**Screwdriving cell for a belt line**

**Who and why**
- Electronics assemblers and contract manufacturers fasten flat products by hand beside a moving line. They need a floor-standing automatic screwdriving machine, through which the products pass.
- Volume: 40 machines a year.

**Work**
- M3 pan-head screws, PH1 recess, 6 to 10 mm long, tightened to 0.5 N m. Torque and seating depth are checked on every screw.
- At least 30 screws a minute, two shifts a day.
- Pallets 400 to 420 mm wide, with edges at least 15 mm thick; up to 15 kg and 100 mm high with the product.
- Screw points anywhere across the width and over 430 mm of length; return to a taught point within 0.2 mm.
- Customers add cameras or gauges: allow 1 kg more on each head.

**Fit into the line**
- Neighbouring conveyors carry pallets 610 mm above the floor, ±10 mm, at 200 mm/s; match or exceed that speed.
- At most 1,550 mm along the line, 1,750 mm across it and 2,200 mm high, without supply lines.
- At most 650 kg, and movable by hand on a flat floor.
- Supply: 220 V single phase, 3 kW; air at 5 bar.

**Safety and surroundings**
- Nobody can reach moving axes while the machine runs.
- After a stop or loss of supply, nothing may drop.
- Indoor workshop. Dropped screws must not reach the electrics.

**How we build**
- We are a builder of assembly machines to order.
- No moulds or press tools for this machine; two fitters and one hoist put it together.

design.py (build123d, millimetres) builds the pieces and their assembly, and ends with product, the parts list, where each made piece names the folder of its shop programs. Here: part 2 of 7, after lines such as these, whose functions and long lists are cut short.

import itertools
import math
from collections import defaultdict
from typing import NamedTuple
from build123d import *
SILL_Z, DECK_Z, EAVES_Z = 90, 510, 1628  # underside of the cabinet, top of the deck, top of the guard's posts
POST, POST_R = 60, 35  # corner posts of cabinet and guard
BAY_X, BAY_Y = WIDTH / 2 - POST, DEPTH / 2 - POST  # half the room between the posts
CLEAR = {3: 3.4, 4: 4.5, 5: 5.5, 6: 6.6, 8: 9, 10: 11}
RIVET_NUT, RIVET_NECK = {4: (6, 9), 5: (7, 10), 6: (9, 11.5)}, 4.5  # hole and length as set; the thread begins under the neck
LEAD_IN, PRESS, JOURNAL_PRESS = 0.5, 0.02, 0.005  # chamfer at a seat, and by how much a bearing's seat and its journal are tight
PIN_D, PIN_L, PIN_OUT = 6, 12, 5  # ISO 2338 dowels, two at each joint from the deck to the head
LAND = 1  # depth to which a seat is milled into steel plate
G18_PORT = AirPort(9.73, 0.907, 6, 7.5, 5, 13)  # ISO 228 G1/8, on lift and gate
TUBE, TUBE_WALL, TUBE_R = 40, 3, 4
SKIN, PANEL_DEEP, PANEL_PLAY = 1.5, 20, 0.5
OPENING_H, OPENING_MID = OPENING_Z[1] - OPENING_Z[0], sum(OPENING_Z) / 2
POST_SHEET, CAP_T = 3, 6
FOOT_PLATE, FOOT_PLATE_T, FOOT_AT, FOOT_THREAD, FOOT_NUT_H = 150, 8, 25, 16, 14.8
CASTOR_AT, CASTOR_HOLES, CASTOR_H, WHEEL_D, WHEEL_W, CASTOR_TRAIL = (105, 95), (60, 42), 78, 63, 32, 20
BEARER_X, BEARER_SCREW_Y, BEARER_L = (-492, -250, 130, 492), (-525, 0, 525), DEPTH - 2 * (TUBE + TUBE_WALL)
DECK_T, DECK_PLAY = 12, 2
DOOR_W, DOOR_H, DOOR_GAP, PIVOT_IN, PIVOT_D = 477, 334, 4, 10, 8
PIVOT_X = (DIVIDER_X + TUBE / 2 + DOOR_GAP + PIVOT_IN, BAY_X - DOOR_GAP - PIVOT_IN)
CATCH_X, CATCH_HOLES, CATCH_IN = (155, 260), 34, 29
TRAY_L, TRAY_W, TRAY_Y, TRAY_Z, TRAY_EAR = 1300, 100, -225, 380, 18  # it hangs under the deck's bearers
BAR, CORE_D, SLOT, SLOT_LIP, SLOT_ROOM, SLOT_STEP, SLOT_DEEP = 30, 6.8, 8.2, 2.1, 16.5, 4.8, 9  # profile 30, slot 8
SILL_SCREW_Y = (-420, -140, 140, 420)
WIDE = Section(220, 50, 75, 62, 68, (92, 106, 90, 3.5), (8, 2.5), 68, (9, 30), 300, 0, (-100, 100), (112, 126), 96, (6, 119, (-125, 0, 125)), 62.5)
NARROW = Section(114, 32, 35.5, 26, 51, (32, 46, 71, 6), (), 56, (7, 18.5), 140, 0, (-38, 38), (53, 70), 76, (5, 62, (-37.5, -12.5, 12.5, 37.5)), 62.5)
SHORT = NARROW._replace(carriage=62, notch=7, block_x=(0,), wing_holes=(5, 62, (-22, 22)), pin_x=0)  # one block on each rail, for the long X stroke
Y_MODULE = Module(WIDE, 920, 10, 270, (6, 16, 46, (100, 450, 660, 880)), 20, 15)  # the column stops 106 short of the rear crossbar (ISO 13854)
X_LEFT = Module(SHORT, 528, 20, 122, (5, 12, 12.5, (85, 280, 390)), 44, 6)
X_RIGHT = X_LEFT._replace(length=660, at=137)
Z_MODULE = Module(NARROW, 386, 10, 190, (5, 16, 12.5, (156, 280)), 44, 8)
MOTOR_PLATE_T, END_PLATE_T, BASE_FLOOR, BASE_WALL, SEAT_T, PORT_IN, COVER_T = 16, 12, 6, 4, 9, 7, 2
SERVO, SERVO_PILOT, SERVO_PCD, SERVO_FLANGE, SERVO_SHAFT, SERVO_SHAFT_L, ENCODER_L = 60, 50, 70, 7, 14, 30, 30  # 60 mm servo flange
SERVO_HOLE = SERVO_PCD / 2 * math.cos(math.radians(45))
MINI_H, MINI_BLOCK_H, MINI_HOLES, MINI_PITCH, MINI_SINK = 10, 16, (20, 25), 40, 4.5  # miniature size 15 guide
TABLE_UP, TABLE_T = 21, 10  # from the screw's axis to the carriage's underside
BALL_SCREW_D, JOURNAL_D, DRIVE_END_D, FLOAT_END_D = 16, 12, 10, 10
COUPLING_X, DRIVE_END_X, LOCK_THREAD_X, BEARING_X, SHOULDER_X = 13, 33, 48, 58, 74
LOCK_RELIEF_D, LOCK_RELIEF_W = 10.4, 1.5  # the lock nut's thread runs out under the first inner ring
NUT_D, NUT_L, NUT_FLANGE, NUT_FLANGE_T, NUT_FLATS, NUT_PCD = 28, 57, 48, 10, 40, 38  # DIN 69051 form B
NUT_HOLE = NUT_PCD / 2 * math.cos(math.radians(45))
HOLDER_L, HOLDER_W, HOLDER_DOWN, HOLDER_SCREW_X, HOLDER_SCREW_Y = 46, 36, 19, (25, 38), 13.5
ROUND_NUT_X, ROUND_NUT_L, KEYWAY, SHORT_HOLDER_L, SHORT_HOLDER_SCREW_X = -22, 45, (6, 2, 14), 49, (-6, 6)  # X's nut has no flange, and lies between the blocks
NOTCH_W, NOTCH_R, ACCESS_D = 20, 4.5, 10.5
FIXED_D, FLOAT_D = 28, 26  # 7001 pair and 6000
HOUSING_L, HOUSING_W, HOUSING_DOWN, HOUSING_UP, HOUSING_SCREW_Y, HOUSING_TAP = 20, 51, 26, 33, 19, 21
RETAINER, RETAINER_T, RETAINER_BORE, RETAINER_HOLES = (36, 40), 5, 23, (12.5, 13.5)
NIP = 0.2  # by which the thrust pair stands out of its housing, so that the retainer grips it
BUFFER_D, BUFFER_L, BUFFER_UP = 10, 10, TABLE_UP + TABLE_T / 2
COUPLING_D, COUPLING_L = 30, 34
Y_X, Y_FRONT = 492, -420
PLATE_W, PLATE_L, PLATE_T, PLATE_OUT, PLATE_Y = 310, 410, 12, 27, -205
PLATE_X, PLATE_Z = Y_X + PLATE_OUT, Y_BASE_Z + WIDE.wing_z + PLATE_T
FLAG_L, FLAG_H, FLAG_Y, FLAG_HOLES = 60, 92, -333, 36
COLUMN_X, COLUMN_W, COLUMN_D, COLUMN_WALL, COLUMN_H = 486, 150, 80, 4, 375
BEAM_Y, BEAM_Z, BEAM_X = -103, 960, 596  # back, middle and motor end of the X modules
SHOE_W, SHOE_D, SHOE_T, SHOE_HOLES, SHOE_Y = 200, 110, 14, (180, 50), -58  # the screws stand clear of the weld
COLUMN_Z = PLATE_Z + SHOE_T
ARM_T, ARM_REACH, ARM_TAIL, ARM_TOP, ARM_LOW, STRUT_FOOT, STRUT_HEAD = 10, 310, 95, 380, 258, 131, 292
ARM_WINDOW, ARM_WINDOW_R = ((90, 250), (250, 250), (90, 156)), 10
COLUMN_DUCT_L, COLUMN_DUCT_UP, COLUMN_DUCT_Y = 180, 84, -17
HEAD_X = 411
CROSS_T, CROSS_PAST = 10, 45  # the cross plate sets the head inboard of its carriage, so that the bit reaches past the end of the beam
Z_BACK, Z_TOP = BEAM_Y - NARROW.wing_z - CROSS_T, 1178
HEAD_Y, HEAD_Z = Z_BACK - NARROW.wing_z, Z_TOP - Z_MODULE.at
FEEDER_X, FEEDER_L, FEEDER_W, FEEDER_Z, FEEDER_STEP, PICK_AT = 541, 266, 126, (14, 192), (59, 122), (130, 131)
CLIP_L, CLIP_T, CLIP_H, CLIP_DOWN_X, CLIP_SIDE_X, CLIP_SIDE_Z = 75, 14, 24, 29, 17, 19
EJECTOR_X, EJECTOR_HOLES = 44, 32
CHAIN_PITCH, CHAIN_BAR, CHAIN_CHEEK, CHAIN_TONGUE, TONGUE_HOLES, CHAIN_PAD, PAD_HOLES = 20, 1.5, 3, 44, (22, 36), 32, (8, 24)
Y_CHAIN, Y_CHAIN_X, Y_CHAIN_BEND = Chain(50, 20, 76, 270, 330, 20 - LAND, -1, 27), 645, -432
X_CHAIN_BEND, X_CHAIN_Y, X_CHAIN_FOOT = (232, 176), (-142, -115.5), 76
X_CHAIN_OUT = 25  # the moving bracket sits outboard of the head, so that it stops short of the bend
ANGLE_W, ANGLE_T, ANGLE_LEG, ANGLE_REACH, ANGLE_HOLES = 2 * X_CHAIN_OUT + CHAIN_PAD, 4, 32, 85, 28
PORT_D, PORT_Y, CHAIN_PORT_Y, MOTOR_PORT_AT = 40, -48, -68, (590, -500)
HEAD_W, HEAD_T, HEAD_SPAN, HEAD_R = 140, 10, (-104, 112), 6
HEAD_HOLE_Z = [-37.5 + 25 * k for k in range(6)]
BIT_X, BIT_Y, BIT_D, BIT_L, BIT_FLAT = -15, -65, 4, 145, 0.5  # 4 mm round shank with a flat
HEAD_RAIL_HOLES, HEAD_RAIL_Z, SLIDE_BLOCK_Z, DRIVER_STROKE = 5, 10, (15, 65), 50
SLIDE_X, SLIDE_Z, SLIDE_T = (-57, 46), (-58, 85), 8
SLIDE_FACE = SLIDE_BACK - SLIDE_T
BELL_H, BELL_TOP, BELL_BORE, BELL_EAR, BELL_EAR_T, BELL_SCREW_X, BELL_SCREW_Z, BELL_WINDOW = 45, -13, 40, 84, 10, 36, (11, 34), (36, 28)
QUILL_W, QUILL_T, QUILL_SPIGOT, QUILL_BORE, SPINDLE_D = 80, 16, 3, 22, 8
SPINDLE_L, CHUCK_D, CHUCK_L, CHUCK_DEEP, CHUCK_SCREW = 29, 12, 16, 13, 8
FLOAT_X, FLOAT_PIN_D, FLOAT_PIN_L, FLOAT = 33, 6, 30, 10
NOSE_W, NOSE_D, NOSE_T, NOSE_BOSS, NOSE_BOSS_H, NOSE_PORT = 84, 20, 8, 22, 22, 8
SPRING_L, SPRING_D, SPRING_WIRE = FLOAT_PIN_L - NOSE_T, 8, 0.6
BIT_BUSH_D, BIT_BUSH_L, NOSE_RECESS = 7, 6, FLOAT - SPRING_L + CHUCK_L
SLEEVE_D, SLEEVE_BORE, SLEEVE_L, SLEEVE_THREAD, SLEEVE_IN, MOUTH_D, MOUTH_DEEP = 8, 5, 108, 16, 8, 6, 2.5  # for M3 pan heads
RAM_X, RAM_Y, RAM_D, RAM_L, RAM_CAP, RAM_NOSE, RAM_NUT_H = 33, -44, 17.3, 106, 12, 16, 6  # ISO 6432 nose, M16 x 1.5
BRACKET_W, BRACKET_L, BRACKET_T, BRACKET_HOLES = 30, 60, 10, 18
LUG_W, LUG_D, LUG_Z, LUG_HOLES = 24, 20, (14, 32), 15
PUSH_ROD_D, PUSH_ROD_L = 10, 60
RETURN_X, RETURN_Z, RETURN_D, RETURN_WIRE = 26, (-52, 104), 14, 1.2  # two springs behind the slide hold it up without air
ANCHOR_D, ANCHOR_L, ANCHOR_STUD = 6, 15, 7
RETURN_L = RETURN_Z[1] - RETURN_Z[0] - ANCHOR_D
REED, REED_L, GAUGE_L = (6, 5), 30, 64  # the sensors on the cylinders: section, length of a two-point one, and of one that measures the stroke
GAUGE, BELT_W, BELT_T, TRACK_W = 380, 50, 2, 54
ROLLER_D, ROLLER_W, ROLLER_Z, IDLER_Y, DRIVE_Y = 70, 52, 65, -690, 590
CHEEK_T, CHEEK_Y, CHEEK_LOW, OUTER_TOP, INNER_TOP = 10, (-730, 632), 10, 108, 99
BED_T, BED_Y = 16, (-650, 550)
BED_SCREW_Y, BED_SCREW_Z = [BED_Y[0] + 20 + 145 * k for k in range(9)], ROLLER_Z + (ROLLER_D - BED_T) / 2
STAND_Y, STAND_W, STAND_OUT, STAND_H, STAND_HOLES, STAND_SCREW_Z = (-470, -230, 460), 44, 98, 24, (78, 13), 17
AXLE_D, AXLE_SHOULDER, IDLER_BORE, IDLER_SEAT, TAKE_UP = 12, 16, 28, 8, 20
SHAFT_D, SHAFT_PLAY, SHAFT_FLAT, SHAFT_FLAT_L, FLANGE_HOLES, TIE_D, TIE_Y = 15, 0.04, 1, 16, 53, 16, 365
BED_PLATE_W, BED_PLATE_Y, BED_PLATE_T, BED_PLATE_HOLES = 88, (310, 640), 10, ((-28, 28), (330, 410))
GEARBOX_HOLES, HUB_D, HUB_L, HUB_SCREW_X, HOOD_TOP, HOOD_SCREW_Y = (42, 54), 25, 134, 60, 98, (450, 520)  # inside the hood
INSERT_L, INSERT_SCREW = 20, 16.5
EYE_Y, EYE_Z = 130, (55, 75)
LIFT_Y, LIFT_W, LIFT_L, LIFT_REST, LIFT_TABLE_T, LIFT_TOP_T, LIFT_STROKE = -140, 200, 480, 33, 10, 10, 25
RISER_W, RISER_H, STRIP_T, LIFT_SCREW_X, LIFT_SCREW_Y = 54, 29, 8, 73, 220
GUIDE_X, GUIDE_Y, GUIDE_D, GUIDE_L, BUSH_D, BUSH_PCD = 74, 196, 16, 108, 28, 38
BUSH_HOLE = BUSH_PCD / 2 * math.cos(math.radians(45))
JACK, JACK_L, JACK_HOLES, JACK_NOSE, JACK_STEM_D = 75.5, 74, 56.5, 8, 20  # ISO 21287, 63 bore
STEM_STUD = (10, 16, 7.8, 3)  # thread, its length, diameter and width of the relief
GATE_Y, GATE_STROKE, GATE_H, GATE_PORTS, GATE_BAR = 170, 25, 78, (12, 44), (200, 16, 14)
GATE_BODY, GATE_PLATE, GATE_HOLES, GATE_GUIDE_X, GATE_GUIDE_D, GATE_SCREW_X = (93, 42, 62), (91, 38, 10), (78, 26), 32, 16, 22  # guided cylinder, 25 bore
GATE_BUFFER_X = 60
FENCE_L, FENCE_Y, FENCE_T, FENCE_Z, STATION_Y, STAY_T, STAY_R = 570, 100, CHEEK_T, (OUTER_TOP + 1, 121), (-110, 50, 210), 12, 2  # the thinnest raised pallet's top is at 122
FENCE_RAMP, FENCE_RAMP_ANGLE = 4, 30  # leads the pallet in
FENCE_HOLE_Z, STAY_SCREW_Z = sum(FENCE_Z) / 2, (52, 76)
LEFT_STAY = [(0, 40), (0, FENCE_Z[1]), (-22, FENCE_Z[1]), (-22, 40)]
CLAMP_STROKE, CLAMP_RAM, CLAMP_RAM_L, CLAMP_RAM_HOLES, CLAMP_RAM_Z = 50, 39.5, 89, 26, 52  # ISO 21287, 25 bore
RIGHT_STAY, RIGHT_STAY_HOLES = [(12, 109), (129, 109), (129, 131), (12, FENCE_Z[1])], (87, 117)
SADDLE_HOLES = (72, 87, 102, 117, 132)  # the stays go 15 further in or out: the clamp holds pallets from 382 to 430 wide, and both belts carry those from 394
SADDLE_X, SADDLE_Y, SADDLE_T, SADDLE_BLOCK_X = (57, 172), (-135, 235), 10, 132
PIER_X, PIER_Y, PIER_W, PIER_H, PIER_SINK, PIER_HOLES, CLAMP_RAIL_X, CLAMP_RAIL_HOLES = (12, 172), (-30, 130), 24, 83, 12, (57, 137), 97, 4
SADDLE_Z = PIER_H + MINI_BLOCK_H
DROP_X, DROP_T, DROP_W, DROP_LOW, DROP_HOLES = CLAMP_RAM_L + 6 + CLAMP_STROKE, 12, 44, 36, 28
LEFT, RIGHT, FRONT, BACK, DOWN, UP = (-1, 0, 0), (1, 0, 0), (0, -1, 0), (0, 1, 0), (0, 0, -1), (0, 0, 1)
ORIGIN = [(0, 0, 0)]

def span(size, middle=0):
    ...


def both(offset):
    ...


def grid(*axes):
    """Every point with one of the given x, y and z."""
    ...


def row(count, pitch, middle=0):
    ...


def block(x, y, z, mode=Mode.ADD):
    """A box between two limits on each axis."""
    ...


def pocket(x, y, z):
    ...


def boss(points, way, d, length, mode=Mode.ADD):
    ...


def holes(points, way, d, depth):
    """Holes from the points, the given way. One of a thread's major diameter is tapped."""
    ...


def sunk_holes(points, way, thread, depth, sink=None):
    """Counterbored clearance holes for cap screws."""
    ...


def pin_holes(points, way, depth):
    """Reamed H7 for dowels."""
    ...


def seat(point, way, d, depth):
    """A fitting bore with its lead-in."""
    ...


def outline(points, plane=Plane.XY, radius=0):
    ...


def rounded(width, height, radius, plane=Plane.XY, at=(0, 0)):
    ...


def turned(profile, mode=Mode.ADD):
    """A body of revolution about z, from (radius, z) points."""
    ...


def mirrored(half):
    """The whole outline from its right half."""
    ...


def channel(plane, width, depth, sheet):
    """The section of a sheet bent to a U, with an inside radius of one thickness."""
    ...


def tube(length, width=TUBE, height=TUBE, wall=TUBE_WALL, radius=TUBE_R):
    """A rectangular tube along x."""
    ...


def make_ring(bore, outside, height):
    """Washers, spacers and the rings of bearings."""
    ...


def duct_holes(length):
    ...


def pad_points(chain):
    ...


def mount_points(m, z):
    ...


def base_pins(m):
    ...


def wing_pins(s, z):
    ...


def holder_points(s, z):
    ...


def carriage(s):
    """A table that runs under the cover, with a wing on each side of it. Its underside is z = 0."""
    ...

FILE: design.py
def make_narrow_carriage():
    with BuildPart() as table:
        carriage(NARROW)
        holes([(x - Z_MODULE.at, y, z) for x, y, z in mount_points(Z_MODULE, TABLE_T)[:2]], DOWN, ACCESS_D, TABLE_T)  # to the screws under it
    return table.part


def make_short_carriage():
    with BuildPart() as table:
        carriage(SHORT)
        for x in span(SHORT.carriage):
            extrude(rounded(2 * SHORT.notch, NOTCH_W, NOTCH_R, at=(x, 0)), amount=TABLE_T, mode=Mode.SUBTRACT)
    return table.part


def make_nut_holder():
    with BuildPart() as holder:
        block((0, HOLDER_L), span(HOLDER_W), (-HOLDER_DOWN, TABLE_UP))
        seat((0, 0, 0), RIGHT, NUT_D, HOLDER_L)
        holes(grid(0, both(NUT_HOLE), both(NUT_HOLE)), RIGHT, 5, 15)
        holes(grid(HOLDER_SCREW_X, both(HOLDER_SCREW_Y), TABLE_UP), DOWN, 5, 10.5)
    return holder.part


def retainer_points(x):
    return grid(x, both(RETAINER_HOLES[0]), both(RETAINER_HOLES[1]))


def make_round_nut_holder():
    """The nut's face is x = 0. A retainer presses the nut on the shoulder, and a set screw in its keyway takes the torque."""
    with BuildPart() as holder:
        block((NIP, SHORT_HOLDER_L), span(HOLDER_W), (-HOLDER_DOWN, TABLE_UP))
        seat((NIP, 0, 0), RIGHT, NUT_D, ROUND_NUT_L - NIP)
        holes([(NIP, 0, 0)], RIGHT, RETAINER_BORE, SHORT_HOLDER_L - NIP)
        holes(retainer_points(NIP), RIGHT, 4, 11)
        holes([(x - ROUND_NUT_X, y, z) for x, y, z in holder_points(SHORT, TABLE_UP)], DOWN, 5, 10.5)
        holes([(ROUND_NUT_L / 2, 0, -HOLDER_DOWN)], UP, 6, HOLDER_DOWN - NUT_D / 2 + 1)
    return holder.part


def make_bearing_housing():
    with BuildPart() as housing:
        block((NIP, HOUSING_L), span(HOUSING_W), (-HOUSING_DOWN, HOUSING_UP))
        seat((NIP, 0, 0), RIGHT, FIXED_D, SHOULDER_X - BEARING_X - NIP)
        holes([(NIP, 0, 0)], RIGHT, RETAINER_BORE, HOUSING_L - NIP)
        holes(retainer_points(NIP), RIGHT, 4, 11)
        holes([(NIP, 0, BUFFER_UP)], RIGHT, 4, HOUSING_L - NIP)
        holes(grid(HOUSING_L / 2, both(HOUSING_SCREW_Y), -HOUSING_DOWN), UP, 6, HOUSING_TAP)
        pin_holes([(HOUSING_L / 2, 0, -HOUSING_DOWN)], UP, PIN_L - PIN_OUT + 2)  # the dowel takes the thrust
    return housing.part


def make_bearing_retainer():
    with BuildPart() as retainer:
        extrude(rounded(*RETAINER, 3, Plane.YZ), amount=RETAINER_T)
        holes(ORIGIN, RIGHT, RETAINER_BORE, RETAINER_T)
        holes(retainer_points(0), RIGHT, CLEAR[4], RETAINER_T)
    return retainer.part


def make_ball_screw(m):
    """Along z, which counts from the motor's face."""
    r, end = BALL_SCREW_D / 2, m.length - END_PLATE_T
    drive, journal, tail = DRIVE_END_D / 2, JOURNAL_D / 2, FLOAT_END_D / 2
    neck, seat_x = LOCK_RELIEF_D / 2, BEARING_X + LOCK_RELIEF_W
    with BuildPart() as screw:
        turned([(0, DRIVE_END_X), (drive - 0.5, DRIVE_END_X), (drive, DRIVE_END_X + 0.5), (drive, LOCK_THREAD_X), (journal, LOCK_THREAD_X),
                (journal, BEARING_X), (neck, BEARING_X), (neck, seat_x), (journal, seat_x), (journal, SHOULDER_X),
                (r, SHOULDER_X), (r, end - 0.8), (r - 0.8, end), (tail, end), (tail, end + 8), (4.8, end + 8), (4.8, end + 9.1), (tail, end + 9.1), (tail, end + 11), (0, end + 11)])
    return screw.part


def make_ball_nut():
    """The flange seats on z = 0."""
    with BuildPart() as nut:
        boss(ORIGIN, DOWN, NUT_FLANGE, NUT_FLANGE_T)
        block(span(NUT_FLANGE), span(NUT_FLATS), (-NUT_FLANGE_T, 0), Mode.INTERSECT)
        boss(ORIGIN, UP, NUT_D, NUT_L - NUT_FLANGE_T)
        holes([(0, 0, -NUT_FLANGE_T)], UP, BALL_SCREW_D + 0.4, NUT_L)
        holes(grid(both(NUT_HOLE), both(NUT_HOLE), 0) + grid(span(NUT_PCD), 0, 0), DOWN, CLEAR[5], NUT_FLANGE_T)
    return nut.part


def make_round_ball_nut():
    """From z = 0, with its keyway toward -y."""
    width, depth, length = KEYWAY
    with BuildPart() as nut:
        boss(ORIGIN, UP, NUT_D, ROUND_NUT_L)
        holes(ORIGIN, UP, BALL_SCREW_D + 0.4, ROUND_NUT_L)
        pocket(span(width + 0.1), (-NUT_D / 2, depth - NUT_D / 2), span(length, ROUND_NUT_L / 2))
    return nut.part


def make_lock_nut():
    """M12 x 1; its nose on z = 0 bears on the inner ring."""
    with BuildPart() as nut:
        turned([(JOURNAL_D / 2, 0), (8.5, 0), (8.5, 2), (10, 2), (10, 10), (JOURNAL_D / 2, 10)])
        for side in (-1, 1):
            pocket((side * 8.5, side * 10), span(20), (5, 10))
    return nut.part


# ---------------------------------------------------------------- gantries
def plate_points(side, kind, z):
    """Holes of the carriage plate, from its middle; the outer side is toward side * x."""
    thread, wing_y, wing_x = WIDE.wing_holes
    xs, ys = {
        "wings": (span(2 * wing_y, Y_X), [Y_FRONT + Y_MODULE.at + x for x in wing_x]),
        "shoe": (span(SHOE_HOLES[0], COLUMN_X), span(SHOE_HOLES[1], SHOE_Y)),
        "wing pins": (span(2 * wing_y, Y_X), [Y_FRONT + Y_MODULE.at + WIDE.pin_x]),
        "shoe pins": (span(SHOE_HOLES[0], COLUMN_X), [SHOE_Y]),
        "clips": (span(2 * CLIP_DOWN_X, FEEDER_X), span(FEEDER_W + CLIP_T, HEAD_Y + BIT_Y)),
        "chain": ([Y_CHAIN_X], [Y_CHAIN_BEND + x for x, _, _ in pad_points(Y_CHAIN)]),
        "port": ([Y_CHAIN_X], [PORT_Y]),
        "flag": ([PLATE_X - PLATE_W / 2], span(FLAG_HOLES, FLAG_Y)),
    }[kind]
    return grid([side * (x - PLATE_X) for x in xs], [y - PLATE_Y for y in ys], z)


def carriage_plate(side):
    with BuildPart() as plate:
        extrude(rounded(PLATE_W, PLATE_L, 4), amount=-PLATE_T)
        sunk_holes(plate_points(side, "wings", 0), DOWN, 6, PLATE_T)
        holes(plate_points(side, "shoe", 0), DOWN, 8, PLATE_T)
        pin_holes(plate_points(side, "wing pins", 0) + plate_points(side, "shoe pins", 0), DOWN, PLATE_T)
        holes(plate_points(side, "clips", 0), DOWN, 4, PLATE_T)
        sunk_holes(plate_points(side, "chain", 0), DOWN, 4, PLATE_T)
        holes(plate_points(side, "port", 0), DOWN, PORT_D, PLATE_T)
        holes(plate_points(side, "flag", -PLATE_T / 2), (side, 0, 0), 4, 11)
    return plate.part


def make_left_carriage_plate():
    return carriage_plate(-1)


def make_right_carriage_plate():
    return carriage_plate(1)


def make_sensor_flag():
    with BuildPart() as flag:
        extrude(rounded(FLAG_L, FLAG_H, 3, at=(0, PLATE_T / 2 - FLAG_H / 2)), amount=SKIN)
        holes(grid(span(FLAG_HOLES), 0, 0), UP, CLEAR[4], SKIN)
    return flag.part


def head_offset(m):
    """From the middle of an X carriage to that of its Z module."""
    return BEAM_X - HEAD_X - m.at


def cross_points(m, z):
    """The Z module's screws, and its dowels, from the X carriage's middle."""
    (_, _, across, along), offset = Z_MODULE.mounts, head_offset(m)
    heights = span(along[-1] - along[0])
    return grid(span(2 * across, offset), heights, z), grid(offset, heights, z)


def cross_plate(m):
    """Lies on the X carriage's wings at z = 0, and carries the Z module."""
    thread, wing_y, wing_x = SHORT.wing_holes
    start, end = -SHORT.carriage / 2, head_offset(m) + CROSS_PAST
    screws, pins = cross_points(m, CROSS_T)
    with BuildPart() as plate:
        extrude(rounded(end - start, 2 * SHORT.wing_y[1], 3, at=((start + end) / 2, 0)), amount=CROSS_T)
        sunk_holes(grid(wing_x, both(wing_y), CROSS_T), DOWN, thread, CROSS_T)
        holes(screws, DOWN, Z_MODULE.mounts[0], CROSS_T)
        pin_holes(pins + wing_pins(SHORT, CROSS_T), DOWN, CROSS_T)
    return plate.part


def make_left_cross_plate():
    return cross_plate(X_LEFT)


def make_right_cross_plate():
    return cross_plate(X_RIGHT)


def chain_end_points(side):
    """On the angle's shelf, for the left (-1) or right (1) chain."""
    return grid([side * (X_CHAIN_OUT + CHAIN_PAD / 2 - x) for x in PAD_HOLES], X_CHAIN_Y[side > 0] - Z_BACK, ANGLE_T)


def make_chain_angle():
    """Its upright stands on y = 0, against the Z module; its shelf lies on the moving end of either chain."""
    with BuildPart() as angle:
        extrude(outline([(0, 0), (ANGLE_REACH, 0), (ANGLE_REACH, ANGLE_T), (ANGLE_T, ANGLE_T), (ANGLE_T, ANGLE_LEG), (0, ANGLE_LEG)], Plane.YZ), amount=ANGLE_W / 2, both=True)
        holes(grid(span(ANGLE_HOLES), ANGLE_T, ANGLE_LEG - 10), FRONT, CLEAR[4], ANGLE_T)
        holes(chain_end_points(-1) + chain_end_points(1), DOWN, CLEAR[4], ANGLE_T)
    return angle.part


def make_pedestal_shoe():
    with BuildPart() as shoe:
        extrude(rounded(SHOE_W, SHOE_D, 6), amount=SHOE_T)
        holes(grid(span(SHOE_HOLES[0]), span(SHOE_HOLES[1]), 0), UP, CLEAR[8], SHOE_T)
        pin_holes(grid(span(SHOE_HOLES[0]), 0, 0), UP, SHOE_T)
    return shoe.part


def make_pedestal_column():
    """Along x, which stands upright; the duct's threads are in both narrow sides."""
    with BuildPart() as column:
        tube(COLUMN_H, COLUMN_W, COLUMN_D, COLUMN_WALL, 2 * COLUMN_WALL)
        along = [x + COLUMN_DUCT_UP + (COLUMN_DUCT_L - COLUMN_H) / 2 for x in duct_holes(COLUMN_DUCT_L)]
        for side in (-1, 1):
            holes(grid(along, side * COLUMN_W / 2, COLUMN_DUCT_Y), (0, -side, 0), 4, COLUMN_WALL)
    return column.part


def pedestal_arm(side):
    """The column's front, the strut and the band that carries the X module, in one plate. The band is milled square to the shoe after welding."""
    half, land = COLUMN_W / 2, ARM_T - LAND
    inward = lambda points: [(-side * x, y) for x, y in points]
    on_band = lambda points: [(side * (BEAM_X - COLUMN_X - x), BEAM_Z - COLUMN_Z + y, land) for x, y, _ in points]
    with BuildPart() as arm:
        extrude(outline(inward([(-half, 0), (half, 0), (half, STRUT_FOOT), (STRUT_HEAD, ARM_LOW), (ARM_REACH, ARM_LOW), (ARM_REACH, ARM_TOP),
                                (-ARM_TAIL, ARM_TOP), (-ARM_TAIL, ARM_LOW), (-half, ARM_LOW)])), amount=ARM_T, dir=UP)
        extrude(outline(inward(ARM_WINDOW), radius=ARM_WINDOW_R), amount=ARM_T, dir=UP, mode=Mode.SUBTRACT)
        pocket(both(ARM_REACH), (ARM_LOW, ARM_TOP), (land, ARM_T))
        holes(on_band(mount_points(X_LEFT, 0)), DOWN, X_LEFT.mounts[0], land)
        pin_holes(on_band(base_pins(X_LEFT)), DOWN, land)
    return arm.part


def make_left_pedestal_arm():
    return pedestal_arm(-1)


def make_right_pedestal_arm():
    return pedestal_arm(1)


def make_column_plug():
    with BuildPart() as plug:
        extrude(rounded(COLUMN_W, COLUMN_D, 2 * COLUMN_WALL), amount=4)
        extrude(rounded(COLUMN_W - 2 * COLUMN_WALL, COLUMN_D - 2 * COLUMN_WALL, COLUMN_WALL), amount=-15)
        pocket(span(COLUMN_W - 14), span(COLUMN_D - 14), (-15, 0))
    return plug.part


def make_feeder_case():
    """Bought screw feeder. It stands on z = 0 and delivers toward +x."""
    (low, top), (step_x, step_z), half = FEEDER_Z, FEEDER_STEP, FEEDER_L / 2
    with BuildPart() as case:
        extrude(outline([(-half, low), (half, low), (half, step_z), (step_x, step_z), (step_x, top), (-half, top)], Plane.XZ, 5), amount=FEEDER_W / 2, both=True)
        boss(grid(both(half - 22), both(FEEDER_W / 2 - 16), 0), UP, 24, low)
        pocket((8 - half, step_x - 40), span(FEEDER_W - 8), (step_z - 30, top))  # hopper
        pocket((step_x - 40, step_x + 6), span(14), (step_z, step_z + 24))  # the rail's way out
        pocket((half - 6, half), span(26), (step_z - 40, step_z - 4))  # window of the pickup sensor
        for side in (-1, 1):
            y, way = side * FEEDER_W / 2, (0, -side, 0)
            holes(grid(both(CLIP_SIDE_X), y, CLIP_SIDE_Z), way, 3, 9)
            holes([(x, y, z) for x, z in ((-112, 23), (32, 23), (118, 23), (124, 56), (84, 112), (52, 141), (-126, 167), (-126, 50))], way, 5, 1)  # sunk case screws
            pocket(span(5, 122), (y, y - side * 2), span(9, 112))
    return case.part


def make_feeder_track():
    """Rail, brush and escapement of the feeder."""
    (step_x, step_z), (pick_x, pick_z), half = FEEDER_STEP, PICK_AT, FEEDER_L / 2
    with BuildPart() as track:
        block((20 - half, step_x - 40), span(10), (step_z - 30, pick_z))
        block((20 - half, pick_x), span(10), (step_z, pick_z))
        block((pick_x - 28, pick_x + 6), span(56), (step_z, pick_z))  # escapement plate
        block((step_x + 2, pick_x - 30), span(24), (pick_z, pick_z + 14))  # hold-down
        boss([(-50, 0, pick_z + 30)], RIGHT, 8, step_x + 10)  # brush shaft
        block((-50, -5), span(5), (pick_z - 1, pick_z + 30))  # brush
        pocket((20 - half, -52), span(3.2), (pick_z - 8, pick_z))
        holes([(pick_x, 0, pick_z)], DOWN, 3.2, 8)
    return track.part


def make_feeder_lid():
    with BuildPart() as lid:
        block((4 - FEEDER_L / 2 + 2, FEEDER_STEP[0] - 36), span(FEEDER_W - 2), (FEEDER_Z[1], FEEDER_Z[1] + 2))
        holes([(-10, 0, FEEDER_Z[1])], UP, 20, 2)
    return lid.part


def make_feeder_clip():
    with BuildPart() as clip:
        block(span(CLIP_L), span(CLIP_T), (0, CLIP_H))
        sunk_holes(grid(both(CLIP_DOWN_X), 0, CLIP_H), DOWN, 4, CLIP_H)
        sunk_holes(grid(both(CLIP_SIDE_X), -CLIP_T / 2, CLIP_SIDE_Z), BACK, 3, CLIP_T)
    return clip.part


def make_ejector():
    """Vacuum ejector with its switch; its foot is z = 0."""
    with BuildPart() as ejector:
        block(span(EJECTOR_HOLES + 8), span(16), (0, 3))
        block(span(22), span(16), (0, 40))
        boss([(0, 0, 40)], UP, 9, 6)
        holes(grid(span(EJECTOR_HOLES), 0, 0), UP, CLEAR[3], 3)
    return ejector.part


# ---------------------------------------------------------------- screwdriving heads
def anchor_points(y, end):
    return grid(span(2 * RETURN_X, BIT_X), y, RETURN_Z[end])


def make_head_plate():
    low, top = HEAD_SPAN
    with BuildPart() as plate:
        extrude(rounded(HEAD_W, top - low, HEAD_R, Plane.XZ, (0, (low + top) / 2)), amount=HEAD_T)
        sunk_holes(grid(both(NARROW.wing_holes[1]), -HEAD_T, HEAD_HOLE_Z), BACK, 5, HEAD_T)
        holes(grid(BIT_X, -HEAD_T, row(HEAD_RAIL_HOLES, MINI_PITCH, HEAD_RAIL_Z)), BACK, 3, HEAD_T)
        holes(grid(span(BRACKET_HOLES, RAM_X), -HEAD_T / 2, top), DOWN, 4, 14)
        holes(anchor_points(-HEAD_T, 1), BACK, 4, HEAD_T)
        pin_holes(grid(both(NARROW.wing_holes[1]), 0, -NARROW.pin_x), FRONT, PIN_OUT + 2)
    return plate.part


def slide_block_points(y):
    return grid(span(MINI_HOLES[1], BIT_X), y, [z + dz for z in SLIDE_BLOCK_Z for dz in span(MINI_HOLES[0])])


def bell_points(y):
    return grid(span(2 * BELL_SCREW_X, BIT_X), y, [BELL_TOP - z for z in BELL_SCREW_Z])


def make_driver_slide():
    """Its back is y = 0."""
    with BuildPart() as slide:
        extrude(rounded(SLIDE_X[1] - SLIDE_X[0], SLIDE_Z[1] - SLIDE_Z[0], 3, Plane.XZ, (sum(SLIDE_X) / 2, sum(SLIDE_Z) / 2)), amount=SLIDE_T)
        sunk_holes(slide_block_points(-SLIDE_T), BACK, 3, SLIDE_T)
        holes(bell_points(-SLIDE_T) + grid(span(LUG_HOLES, RAM_X), -SLIDE_T, sum(LUG_Z) / 2) + anchor_points(-SLIDE_T, 0), BACK, 4, SLIDE_T)
    return slide.part


def make_coupling_housing():
    """The motor's face is z = 0; the window looks to the front."""
    back = SLIDE_FACE - BIT_Y
    corners = grid(both(SERVO_HOLE), both(SERVO_HOLE))
    with BuildPart() as bell:
        with BuildSketch() as plan:
            Polygon(*mirrored([(SERVO / 2, -SERVO / 2), (SERVO / 2, back - BELL_EAR_T), (BELL_EAR / 2, back - BELL_EAR_T), (BELL_EAR / 2, back)]), align=None)
        extrude(amount=-BELL_H)
        holes(ORIGIN, DOWN, BELL_BORE, BELL_H)
        seat((0, 0, 0), DOWN, SERVO_PILOT, 4)
        extrude(rounded(*BELL_WINDOW, 5.5, Plane.XZ, (0, -BELL_H / 2)), amount=SERVO / 2, mode=Mode.SUBTRACT)
        holes([(x, y, 0) for x, y in corners], DOWN, 5, 14)
        holes([(x, y, -BELL_H) for x, y in corners], UP, 4, 13)
        holes(grid(both(BELL_SCREW_X), back - BELL_EAR_T, [-z for z in BELL_SCREW_Z]), BACK, CLEAR[4], BELL_EAR_T)
    return bell.part


def make_spindle_plate():
    """Holds the spindle's two 608 bearings and the nose's guide pins. Its underside is z = 0."""
    with BuildPart() as quill:
        extrude(rounded(QUILL_W, SERVO, 3), amount=QUILL_T)
        boss([(0, 0, QUILL_T)], UP, BELL_BORE - 0.04, QUILL_SPIGOT)
        holes([(0, 0, QUILL_T + QUILL_SPIGOT)], DOWN, COUPLING_D + 3, QUILL_SPIGOT)
        seat((0, 0, 0), UP, QUILL_BORE - PRESS, 14)
        holes(ORIGIN, UP, QUILL_BORE - 4, QUILL_T)
        sunk_holes(grid(both(SERVO_HOLE), both(SERVO_HOLE), 0), UP, 4, QUILL_T)
        holes(grid(both(FLOAT_X), 0, 0), UP, 5, QUILL_T)
    return quill.part


def make_spindle():
    """The shoulder on z = 0 carries the driving force into the lower bearing."""
    r, chuck = (SPINDLE_D + JOURNAL_PRESS) / 2, CHUCK_D / 2
    with BuildPart() as spindle:
        turned([(0, SPINDLE_L), (r - LEAD_IN, SPINDLE_L), (r, SPINDLE_L - LEAD_IN), (r, 0), (chuck, 0), (chuck, LEAD_IN - CHUCK_L), (chuck - LEAD_IN, -CHUCK_L), (0, -CHUCK_L)])
        holes([(0, 0, -CHUCK_L)], UP, BIT_D, CHUCK_DEEP)
        holes([(0, -chuck, -CHUCK_SCREW)], BACK, 3, chuck)
    return spindle.part


def make_bit():
    with BuildPart() as bit:
        turned([(0, 0), (BIT_D / 2 - 0.8, 0), (BIT_D / 2 - 0.01, -0.8), (BIT_D / 2 - 0.01, 4 - BIT_L), (0.5, -BIT_L), (0, -BIT_L)])
        pocket(span(BIT_D), (-BIT_D, BIT_FLAT - BIT_D / 2), span(6, CHUCK_L - CHUCK_DEEP - CHUCK_SCREW))
        with Locations((0, 0, 3 - BIT_L)):
            with PolarLocations(1.9, 4, 45):
                Box(2, 2, 6, rotation=(0, 0, 45), mode=Mode.SUBTRACT)  # the cross point
    return bit.part


def make_nose_holder():
    """Floats on two pins. Its top is z = 0; vacuum enters at the front, under the bush that centres it on the bit."""
    low = -NOSE_T - NOSE_BOSS_H
    with BuildPart() as holder:
        block(span(NOSE_W), span(NOSE_D), (-NOSE_T, 0))
        block(span(NOSE_BOSS), span(NOSE_D), (low, 0))
        holes(grid(both(FLOAT_X), 0, 0), DOWN, FLOAT_PIN_D + 0.2, NOSE_T)
        holes(ORIGIN, DOWN, CHUCK_D + 1, NOSE_RECESS)
        holes([(0, 0, low)], UP, BIT_BUSH_D, -low)
        holes([(0, 0, low)], UP, SLEEVE_D, SLEEVE_IN + 2)  # M8 x 1
        holes([(0, -NOSE_D / 2, -NOSE_T - NOSE_PORT)], BACK, 5, NOSE_D / 2)
    return holder.part


def make_suction_sleeve():
    """Threaded M8 x 1 at z = 0; its mouth takes the screw's head."""
    r, bore, mouth = SLEEVE_D / 2, SLEEVE_BORE / 2, MOUTH_D / 2
    with BuildPart() as sleeve:
        turned([(bore, 0), (r - LEAD_IN, 0), (r, -LEAD_IN), (r, LEAD_IN - SLEEVE_L), (r - LEAD_IN, -SLEEVE_L), (mouth, -SLEEVE_L), (mouth, MOUTH_DEEP - SLEEVE_L), (bore, MOUTH_DEEP - SLEEVE_L)])
    return sleeve.part


def make_float_spring():
    return make_ring(SPRING_D - 2 * SPRING_WIRE, SPRING_D, SPRING_L)


def make_return_spring():
    return make_ring(RETURN_D - 2 * RETURN_WIRE, RETURN_D, RETURN_L)


def make_spring_anchor():
    """Its shoulder is z = 0; the spring's hook lies in the groove."""
    r, (low, high) = ANCHOR_D / 2, span(2, MINI_BLOCK_H / 2)
    with BuildPart() as anchor:
        turned([(0, -ANCHOR_STUD), (2, -ANCHOR_STUD), (2, 0), (r, 0), (r, low), (r - 1, low), (r - 1, high), (r, high), (r, ANCHOR_L), (0, ANCHOR_L)])
        pocket(span(ANCHOR_D), span(1), (ANCHOR_L - 1.5, ANCHOR_L))
    return anchor.part


def make_cylinder_bracket():
    """Lies on the head plate's top edge; the cylinder's axis is the origin."""
    with BuildPart() as bracket:
        extrude(rounded(BRACKET_W, BRACKET_L, 3, at=(0, -RAM_Y - BRACKET_L / 2)), amount=BRACKET_T)
        holes([(0, 0, BRACKET_T)], DOWN, RAM_NOSE + 0.5, BRACKET_T)
        holes(grid(span(BRACKET_HOLES), -RAM_Y - HEAD_T / 2, BRACKET_T), DOWN, CLEAR[4], BRACKET_T)
    return bracket.part


def make_driver_cylinder():
    """The nose's shoulder is z = 0; the rod goes down, and the ports face +x."""
    with BuildPart() as body:
        turned([(3.05, -17), (8, -17), (8, 0), (10, 0), (10, RAM_CAP), (RAM_D / 2, RAM_CAP), (RAM_D / 2, RAM_L - RAM_CAP), (10, RAM_L - RAM_CAP), (10, RAM_L), (7, RAM_L), (7, RAM_L + 14),
                (3.05, RAM_L + 14), (3.05, RAM_L - RAM_CAP), (8, RAM_L - RAM_CAP), (8, RAM_CAP), (3.05, RAM_CAP)])
        for z in (RAM_CAP / 2, RAM_L - RAM_CAP / 2):
            pocket((9, 10), both(5), span(10, z))
            holes([(9, 0, z)], LEFT, 5, 4.5)
        block(span(REED[0]), (8.2, RAM_D / 2 + REED[1]), span(GAUGE_L, RAM_L / 2))  # the depth sensor, behind the barrel
    return body.part


def make_driver_piston():
    """Drawn fully up; the tail rod carries the collar that sets a shorter stroke."""
    with BuildPart() as rod:
        boss([(0, 0, -38)], UP, 6, 232)
        boss([(0, 0, RAM_CAP + DRIVER_STROKE)], UP, 15.9, RAM_L - 2 * RAM_CAP - DRIVER_STROKE)
        boss([(0, 0, 176)], UP, 11, 6)
    return rod.part


def make_push_rod():
    r = PUSH_ROD_D / 2
    with BuildPart() as rod:
        turned([(0, 0), (r - LEAD_IN, 0), (r, LEAD_IN), (r, PUSH_ROD_L - LEAD_IN), (r - LEAD_IN, PUSH_ROD_L), (0, PUSH_ROD_L)])
        holes(ORIGIN, UP, 6, 17)
        holes([(0, 0, PUSH_ROD_L)], DOWN, 6, 14)
    return rod.part


def make_rod_lug():
    height = LUG_Z[1] - LUG_Z[0]
    with BuildPart() as lug:
        block(span(LUG_W), span(LUG_D), (0, height))
        holes([(0, 0, height)], DOWN, CLEAR[6], height)
        holes(grid(span(LUG_HOLES), -LUG_D / 2, height / 2), BACK, CLEAR[4], LUG_D)
    return lug.part


# ---------------------------------------------------------------- conveyor
def cheek(top):
    """A side plate of one track, about x = 0."""
    extrude(rounded(CHEEK_Y[1] - CHEEK_Y[0], top - CHEEK_LOW, 3, Plane.YZ, (sum(CHEEK_Y) / 2, (top + CHEEK_LOW) / 2)), amount=CHEEK_T / 2, both=True)
    with BuildSketch(Plane.YZ) as take_up:
        with Locations((IDLER_Y, ROLLER_Z)):
            SlotCenterToCenter(TAKE_UP, AXLE_D + 0.3)
    extrude(take_up.sketch, amount=CHEEK_T / 2, both=True, mode=Mode.SUBTRACT)
    holes([(0, CHEEK_Y[0], ROLLER_Z)], BACK, CLEAR[5], IDLER_Y - CHEEK_Y[0] - TAKE_UP / 2)
    holes(grid(-CHEEK_T / 2, BED_SCREW_Y, BED_SCREW_Z) + stand_points(-CHEEK_T / 2), RIGHT, CLEAR[5], CHEEK_T)


def stand_points(x):
    return grid(x, STAND_Y, STAND_SCREW_Z)


def clamp_ram_points(x):
    return grid(x, span(CLAMP_RAM_HOLES, STATION_Y[0]), span(CLAMP_RAM_HOLES, CLAMP_RAM_Z))

def make_outer_cheek():
    with BuildPart() as plate:
        cheek(OUTER_TOP)
        holes(grid(-CHEEK_T / 2, STATION_Y, STAY_SCREW_Z) + clamp_ram_points(-CHEEK_T / 2), RIGHT, CLEAR[5], CHEEK_T)
    return plate.part


def make_inner_cheek():
    x = -CHEEK_T / 2
    with BuildPart() as plate:
        cheek(INNER_TOP)
        holes([(x, DRIVE_Y, ROLLER_Z)], RIGHT, SHAFT_D + 2, CHEEK_T)
        holes(grid(x, span(FLANGE_HOLES, DRIVE_Y), ROLLER_Z), RIGHT, 6, CHEEK_T)
        holes([(x, TIE_Y, ROLLER_Z)], RIGHT, CLEAR[6], CHEEK_T)
        holes(grid(x, EYE_Y, EYE_Z), RIGHT, 3, CHEEK_T)
    return plate.part


def make_slider_bed():
    with BuildPart() as bed:
        block(span(TRACK_W), BED_Y, span(BED_T))
        for side in (-1, 1):
            holes(grid(side * TRACK_W / 2, BED_SCREW_Y, 0), (-side, 0, 0), 5, 14)
    return bed.part


def make_track_stand():
    """Both side plates stand on it; its tongue points to +x."""
    with BuildPart() as stand:
        block((-TRACK_W / 2 - CHEEK_T, STAND_OUT), span(STAND_W), (0, CHEEK_LOW))
        block(span(TRACK_W), span(STAND_W), (0, STAND_H))
        holes(grid(STAND_HOLES[0], both(STAND_HOLES[1]), CHEEK_LOW), DOWN, CLEAR[6], CHEEK_LOW)
        for side in (-1, 1):
            holes([(side * TRACK_W / 2, 0, STAND_SCREW_Z)], (-side, 0, 0), 5, 14)
    return stand.part


def make_belt():
    with BuildPart() as belt:
        with BuildSketch(Plane.YZ):
            SlotCenterToCenter(DRIVE_Y - IDLER_Y, ROLLER_D + 2 * BELT_T)
            SlotCenterToCenter(DRIVE_Y - IDLER_Y, ROLLER_D, mode=Mode.SUBTRACT)
        extrude(amount=BELT_W / 2, both=True)
    return belt.part


def roller():
    r, half = ROLLER_D / 2, ROLLER_W / 2
    turned([(0, -half), (r - LEAD_IN, -half), (r, LEAD_IN - half), (r, half - LEAD_IN), (r - LEAD_IN, half), (0, half)])


def make_idler_roller():
    with BuildPart() as wheel:
        roller()
        holes([(0, 0, -ROLLER_W / 2)], UP, IDLER_BORE - 4, ROLLER_W)
        for side in (-1, 1):
            seat((0, 0, side * ROLLER_W / 2), (0, 0, -side), IDLER_BORE - PRESS, IDLER_SEAT)  # 6001
    return wheel.part


def make_drive_roller():
    with BuildPart() as wheel:
        roller()
        seat((0, 0, ROLLER_W / 2), DOWN, SHAFT_D, ROLLER_W)
        holes([(ROLLER_D / 2, 0, 0)], LEFT, 8, ROLLER_D / 2)
        holes([(ROLLER_D / 2, 0, 0)], LEFT, CLEAR[8], 12)
    return wheel.part


def make_idler_axle():
    r, end, step = (AXLE_D + JOURNAL_PRESS) / 2, TRACK_W / 2 + CHEEK_T, ROLLER_W / 2 - IDLER_SEAT
    half = [(0, end), (r - LEAD_IN, end), (r, end - LEAD_IN), (r, step), (AXLE_SHOULDER / 2, step)]
    with BuildPart() as axle:
        turned([*half, *((x, -z) for x, z in reversed(half))])
        holes(grid(0, -r, both(end - CHEEK_T / 2)), BACK, 5, 2 * r)
    return axle.part


def make_drive_shaft():
    with BuildPart() as shaft:
        boss([(0, 0, -(GAUGE + ROLLER_W) / 2)], UP, SHAFT_D - SHAFT_PLAY, GAUGE + ROLLER_W)
        chamfer(shaft.edges().filter_by(GeomType.CIRCLE), LEAD_IN)
        for z in span(GAUGE) + both(HUB_SCREW_X):
            pocket((SHAFT_D / 2 - SHAFT_FLAT, SHAFT_D), span(SHAFT_D), span(SHAFT_FLAT_L, z))  # flats for the set screws of rollers and gearbox
    return shaft.part


def make_tie_rod():
    half = (GAUGE - TRACK_W) / 2 - CHEEK_T
    with BuildPart() as rod:
        boss([(0, 0, -half)], UP, TIE_D, 2 * half)
        for side in (-1, 1):
            holes([(0, 0, side * half)], (0, 0, -side), 6, 15)
    return rod.part


def make_flange_housing():
    with BuildPart() as housing:
        with BuildSketch():
            SlotCenterToCenter(FLANGE_HOLES, 14)
            Circle(19)
        extrude(amount=6.5)
        boss(ORIGIN, UP, 38, 13)
        holes(ORIGIN, UP, 21.4, 13)
        holes(grid(span(FLANGE_HOLES), 0, 0), UP, CLEAR[6], 6.5)
    return housing.part


def make_gear_motor():
    """Worm gearbox with its hollow shaft along x, and the motor in front of it."""
    low = BED_PLATE_T - ROLLER_Z
    with BuildPart() as unit:
        extrude(rounded(70, 30 - low, 6, Plane.YZ, (0, (30 + low) / 2)), amount=28, both=True)
        boss([(0, -35, -25)], FRONT, 57, 115)
        holes([(-28, 0, 0)], RIGHT, HUB_D + 0.2, 56)
        holes([(-12, 0, 0)], RIGHT, 44.4, 24)
        holes(grid(span(GEARBOX_HOLES[0]), span(GEARBOX_HOLES[1]), low), UP, 5, 12)
    return unit.part


def make_gear_output():
    with BuildPart() as hub:
        boss([(-HUB_L / 2, 0, 0)], RIGHT, HUB_D, HUB_L)
        boss([(-11.9, 0, 0)], RIGHT, 44, 23.8)
        holes([(-HUB_L / 2, 0, 0)], RIGHT, SHAFT_D, HUB_L)
        holes(grid(both(HUB_SCREW_X), 0, 0), UP, 6, HUB_D)
    return hub.part


def make_flange_insert():
    with BuildPart() as insert:
        turned([(SHAFT_D / 2, 0.5), (10.6, 0.5), (10.6, 13.2), (12, 13.2), (12, INSERT_L), (SHAFT_D / 2, INSERT_L)])
        holes([(0, 0, INSERT_SCREW)], LEFT, 4, 12)
    return insert.part


def make_motor_shelf():
    with BuildPart() as shelf:
        block(span(BED_PLATE_W), BED_PLATE_Y, (0, BED_PLATE_T))
        holes(grid(*BED_PLATE_HOLES, BED_PLATE_T), DOWN, CLEAR[6], BED_PLATE_T)
        sunk_holes(grid(span(GEARBOX_HOLES[0]), span(GEARBOX_HOLES[1], DRIVE_Y), 0), UP, 5, BED_PLATE_T)
        for side in (-1, 1):
            holes(grid(side * BED_PLATE_W / 2, HOOD_SCREW_Y, BED_PLATE_T / 2), (-side, 0, 0), 3, 10)
    return shelf.part


def make_motor_hood():
    """Drawn upside down: its top is z = 0."""
    width, length = BED_PLATE_W + 2 * SKIN, BED_PLATE_Y[1] - BED_PLATE_Y[0]
    middle = sum(BED_PLATE_Y) / 2
    with BuildPart() as hood:
        extrude(channel(Plane.XZ, width, HOOD_TOP - 0.5, SKIN), amount=length / 2 - 2 * SKIN, both=True)
        extrude(channel(Plane.YZ, length, HOOD_TOP - ROLLER_Z + 20, SKIN), amount=width / 2 - 2 * SKIN, both=True)
        with BuildSketch(Plane.YZ):
            for y, d in ((TIE_Y, TIE_D), (DRIVE_Y, HUB_D)):
                with Locations((y - middle, HOOD_TOP)):
                    SlotCenterToCenter(2 * ROLLER_Z, d + 4, rotation=90)
        extrude(amount=width / 2, both=True, mode=Mode.SUBTRACT)
        for side in (-1, 1):
            holes(grid(side * width / 2, [y - middle for y in HOOD_SCREW_Y], HOOD_TOP - BED_PLATE_T / 2), (-side, 0, 0), CLEAR[3], SKIN)
    return hood.part


def make_photo_sensor():
    with BuildPart() as sensor:
        block((0, 11), (-5, 15), (EYE_Z[0] - 5, EYE_Z[1] + 6))
        holes(grid(0, 0, EYE_Z), RIGHT, CLEAR[3], 11)
    return sensor.part


# ---------------------------------------------------------------- lift and stop gate
def lift_screw_points(z, xs=(-LIFT_SCREW_X, 0, LIFT_SCREW_X)):
    return grid(xs, both(LIFT_SCREW_Y), z)


def make_lift_table():
    with BuildPart() as table:
        extrude(rounded(LIFT_W, LIFT_L, 3), amount=LIFT_TABLE_T)
        sunk_holes(grid(both(GUIDE_X), both(GUIDE_Y), LIFT_TABLE_T), DOWN, 6, LIFT_TABLE_T)
        holes([(0, 0, LIFT_TABLE_T)], DOWN, CLEAR[8], LIFT_TABLE_T)
        holes(lift_screw_points(LIFT_TABLE_T), DOWN, 6, LIFT_TABLE_T)
    return table.part


def lift_bar(width, height):
    block(span(width), span(LIFT_L), (0, height))
    holes(lift_screw_points(height, 0), DOWN, CLEAR[6], height)


def make_lift_riser():
    with BuildPart() as riser:
        lift_bar(RISER_W, RISER_H)
    return riser.part


def make_lift_strip():
    with BuildPart() as strip:
        lift_bar(LIFT_W - 2 * RISER_W - 1, STRIP_T)
        holes([(0, 0, STRIP_T)], DOWN, 15, STRIP_T)  # room for the stem's screw
    return strip.part


def make_lift_pad():
    with BuildPart() as pad:
        lift_bar(LIFT_W - 2 * RISER_W - 1, RISER_H - STRIP_T)
    return pad.part


def make_lift_plate():
    with BuildPart() as plate:
        extrude(rounded(LIFT_W, LIFT_L, 4), amount=LIFT_TOP_T)
        sunk_holes(lift_screw_points(LIFT_TOP_T), DOWN, 6, LIFT_TOP_T)
    return plate.part


def make_guide_rod():
    with BuildPart() as rod:
        boss(ORIGIN, DOWN, GUIDE_D, GUIDE_L)
        holes(ORIGIN, DOWN, 6, 18)
    return rod.part


def make_ball_bush():
    with BuildPart() as bush:
        boss(ORIGIN, UP, 48, 6)
        boss(ORIGIN, DOWN, BUSH_D, 31)
        holes([(0, 0, 6)], DOWN, GUIDE_D + 0.04, 37)
        holes(grid(both(BUSH_HOLE), both(BUSH_HOLE), 6), DOWN, 4.5, 6)
        holes(grid(both(BUSH_HOLE), both(BUSH_HOLE), 6), DOWN, 7.5, 4)
    return bush.part


def make_lift_buffer():
    with BuildPart() as buffer:
        turned([(0, -12), (4, -12), (4, 0), (24, 0), (24, 7), (20, 12), (10, 12), (10, LIFT_REST), (0, LIFT_REST)])
    return buffer.part


def make_lift_stem():
    """Screws into the cylinder's rod at z = 0 and carries the table."""
    r, top = JACK_STEM_D / 2, LIFT_REST + DECK_T - JACK_NOSE
    thread, stud, relief_d, relief = STEM_STUD
    with BuildPart() as stem:
        turned([(0, -stud), (thread / 2 - 1, -stud), (thread / 2, 1 - stud), (thread / 2, -relief), (relief_d / 2, -relief), (relief_d / 2, 0),
                (r, 0), (r, top - LEAD_IN), (r - LEAD_IN, top), (0, top)])
        holes([(0, 0, top)], DOWN, 8, 16)
    return stem.part


def gate_points(z):
    return grid(span(GATE_HOLES[0]), span(GATE_HOLES[1]), z)


def make_gate_cylinder():
    """The plain bearings of two guide rods take the pallet's blow."""
    width, depth, height = GATE_BODY
    with BuildPart() as body:
        block(span(width), span(depth), (0, height))
        holes([(0, 0, 6)], UP, 25, GATE_STROKE + 12)
        holes([(0, 0, 6)], UP, 12.1, height)
        holes(grid(both(GATE_GUIDE_X), 0, 0), UP, GATE_GUIDE_D + 0.06, height)
        holes(gate_points(0), UP, 6, 15)
        holes(grid(0, depth / 2, GATE_PORTS), FRONT, G18_PORT.d, G18_PORT.deep)
    return body.part


def make_gate_piston():
    width, depth, thick = GATE_PLATE
    with BuildPart() as rods:
        block(span(width), span(depth), (GATE_H - thick, GATE_H))
        boss([(0, 0, 6)], UP, 24.9, 12)
        boss([(0, 0, 6)], UP, 12, GATE_H - thick - 6)
        boss(grid(both(GATE_GUIDE_X), 0, 1), UP, GATE_GUIDE_D, GATE_H - thick - 1)
        holes(grid(both(GATE_SCREW_X), 0, GATE_H), DOWN, 4, thick)
    return rods.part


def make_gate_bar():
    length, width, height = GATE_BAR
    with BuildPart() as bar:
        block(span(length), span(width), (0, height))
        sunk_holes(grid(both(GATE_SCREW_X), 0, height), DOWN, 4, height)
        holes(grid(both(GATE_BUFFER_X), -width / 2, height / 2), BACK, 4, width)
    return bar.part


# ---------------------------------------------------------------- fences and side clamp; x counts from the track's outer face
def make_fence():
    """Its back is x = 0. The left one is flush with its side plate; the right one is the same, turned upside down."""
    end, ramp = FENCE_L / 2, FENCE_RAMP / math.tan(math.radians(FENCE_RAMP_ANGLE))
    half = [(0, end), (FENCE_T - FENCE_RAMP, end), (FENCE_T, end - ramp)]
    with BuildPart() as fence:
        extrude(outline([*half, *((x, -y) for x, y in reversed(half))]), amount=(FENCE_Z[1] - FENCE_Z[0]) / 2, both=True)
        sunk_holes(grid(FENCE_T, [y - FENCE_Y for y in STATION_Y], 0), LEFT, 4, FENCE_T)
    return fence.part


def make_fixed_stay():
    with BuildPart() as stay:
        extrude(outline(LEFT_STAY, Plane.XZ, STAY_R), amount=STAY_T / 2, both=True)
        holes(grid(0, 0, STAY_SCREW_Z), LEFT, 5, 14.5)
        holes([(0, 0, FENCE_HOLE_Z)], LEFT, 4, 14.5)
    return stay.part


def make_moving_stay():
    with BuildPart() as stay:
        extrude(outline(RIGHT_STAY, Plane.XZ, STAY_R), amount=STAY_T / 2, both=True)
        holes(grid(RIGHT_STAY[0][0], 0, FENCE_HOLE_Z), RIGHT, 4, 15)
        holes(grid(RIGHT_STAY_HOLES, 0, SADDLE_Z + SADDLE_T), UP, 5, 15)
    return stay.part


def saddle_block_points(z):
    return grid(span(MINI_HOLES[0], SADDLE_BLOCK_X), [y + dy for y in PIER_Y for dy in span(MINI_HOLES[1])], z)


def drop_points(z):
    return grid(DROP_X + DROP_T / 2, span(DROP_HOLES, STATION_Y[0]), z)


def make_clamp_saddle():
    with BuildPart() as saddle:
        extrude(rounded(SADDLE_X[1] - SADDLE_X[0], SADDLE_Y[1] - SADDLE_Y[0], 3, at=(sum(SADDLE_X) / 2, sum(SADDLE_Y) / 2)), amount=SADDLE_T)
        sunk_holes(saddle_block_points(SADDLE_T), DOWN, 3, SADDLE_T)
        holes(grid(SADDLE_HOLES, STATION_Y, SADDLE_T) + drop_points(SADDLE_T), DOWN, CLEAR[5], SADDLE_T)
    return saddle.part


def make_clamp_pier():
    with BuildPart() as pier:
        block(PIER_X, span(PIER_W), (0, PIER_H))
        sunk_holes(grid(PIER_HOLES, 0, PIER_H), DOWN, 6, PIER_H, PIER_SINK)
        holes(grid(row(CLAMP_RAIL_HOLES, MINI_PITCH, CLAMP_RAIL_X), 0, PIER_H), DOWN, 3, 9)
    return pier.part


def make_clamp_lug():
    with BuildPart() as lug:
        block((0, DROP_T), span(DROP_W), (DROP_LOW, SADDLE_Z))
        holes([(0, 0, CLAMP_RAM_Z)], RIGHT, CLEAR[6], DROP_T)
        holes(grid(DROP_T / 2, span(DROP_HOLES), SADDLE_Z), DOWN, 5, 14)
    return lug.part


# ---------------------------------------------------------------- cabinet
def pivot_points(z):
    return grid(PIVOT_X, PIVOT_IN - TUBE / 2, z)


def make_sill_rail():
    with BuildPart() as rail:
        tube(2 * BAY_X)
        holes(pivot_points(TUBE / 2), DOWN, RIVET_NUT[5][0], TUBE_WALL)
    return rail.part


def catch_points(z):
    return grid([x + dx for x in CATCH_X for dx in span(CATCH_HOLES)], CATCH_IN - TUBE / 2, z)


def make_head_rail():
    with BuildPart() as rail:
        tube(2 * BAY_X)
        holes(pivot_points(-TUBE / 2), UP, RIVET_NUT[5][0], TUBE_WALL)
        holes(catch_points(-TUBE / 2), UP, RIVET_NUT[4][0], TUBE_WALL)
    return rail.part


def make_rear_rail():
    with BuildPart() as rail:
        tube(2 * BAY_X)
    return rail.part


def make_low_side_rail():
    with BuildPart() as rail:
        tube(2 * BAY_Y)
    return rail.part


def sill_points():
    return grid(SILL_SCREW_Y, (BAR - TUBE) / 2, TUBE / 2)


def make_top_side_rail():
    """Carries the guard's sill, which is flush with its side toward -y."""
    with BuildPart() as rail:
        tube(2 * BAY_Y)
        holes(sill_points(), DOWN, RIVET_NUT[6][0], TUBE_WALL)
    return rail.part


def make_divider():
    with BuildPart() as divider:
        tube(OPENING_H)
    return divider.part


def make_deck_bearer():
    with BuildPart() as bearer:
        tube(BEARER_L)
        holes(grid(BEARER_SCREW_Y, 0, TUBE / 2), DOWN, RIVET_NUT[6][0], TUBE_WALL)
        holes(grid(span(TRAY_W + TRAY_EAR, TRAY_Y), 0, -TUBE / 2), UP, RIVET_NUT[4][0], TUBE_WALL)
    return bearer.part


def make_bearer_cap():
    with BuildPart() as cap:
        extrude(rounded(TUBE, TUBE, TUBE_R), amount=TUBE_WALL)
    return cap.part


def corner_plan(size, radius=POST_R, inset=0, small=0):
    """A square with one rounded corner, which lies toward the origin."""
    with BuildSketch() as plan:
        with Locations((size / 2, size / 2)):
            Rectangle(size - 2 * inset, size - 2 * inset)
        corners = plan.vertices().sort_by(lambda v: v.X + v.Y)
        fillet(corners[0], radius)
        if small:
            fillet([v for v in plan.vertices() if max(v.X, v.Y) > size - inset - 0.01], small)
    return plan.sketch


def make_cabinet_post():
    """One sheet, rolled at the corner, with a flange for the rails on each side."""
    height = DECK_Z - CAP_T - SILL_Z
    with BuildPart() as post:
        extrude(corner_plan(POST, small=2 * POST_SHEET), amount=height)
        extrude(corner_plan(POST, POST_R - POST_SHEET, POST_SHEET, POST_SHEET), amount=height, mode=Mode.SUBTRACT)
        pocket((TUBE, POST), (TUBE, POST), (0, height))
    return post.part


def make_post_cap():
    with BuildPart() as cap:
        extrude(corner_plan(POST), amount=CAP_T)
    return cap.part


def castor_points(z):
    return grid(span(CASTOR_HOLES[0], CASTOR_AT[0]), span(CASTOR_HOLES[1], CASTOR_AT[1]), z)


def make_foot_plate():
    with BuildPart() as plate:
        extrude(corner_plan(FOOT_PLATE, small=3), amount=FOOT_PLATE_T)
        holes([(FOOT_AT, FOOT_AT, 0)], UP, FOOT_THREAD, FOOT_PLATE_T)
        holes(castor_points(0), UP, 6, FOOT_PLATE_T)
    return plate.part


def make_foot():
    with BuildPart() as foot:
        turned([(0, 0), (36, 0), (36, 5), (30, 12), (16, 20), (FOOT_THREAD / 2, 20), (FOOT_THREAD / 2, 120), (0, 120)])
        with BuildSketch(Plane.XY.offset(20)):
            RegularPolygon(12, 6, major_radius=False)
        extrude(amount=9)
    return foot.part


def make_castor_plate():
    """Its top is z = 0."""
    with BuildPart() as plate:
        extrude(rounded(CASTOR_HOLES[0] + 16, CASTOR_HOLES[1] + 16, 6), amount=-3)
        boss([(0, 0, -3)], DOWN, 44, 5)
        holes(grid(span(CASTOR_HOLES[0]), span(CASTOR_HOLES[1]), 0), DOWN, CLEAR[6], 3)
    return plate.part


def make_castor_fork():
    axle = WHEEL_D / 2 - CASTOR_H
    with BuildPart() as fork:
        extrude(outline([(-20, -8), (24, -8), (CASTOR_TRAIL + 9, axle - 8), (CASTOR_TRAIL - 7, axle - 8), (-20, -14)], Plane.XZ), amount=WHEEL_W / 2 + 3.5, both=True)
        pocket(both(50), span(WHEEL_W + 1), (-CASTOR_H, -11))
        boss([(CASTOR_TRAIL, -25, axle)], BACK, 8, 50)
    return fork.part
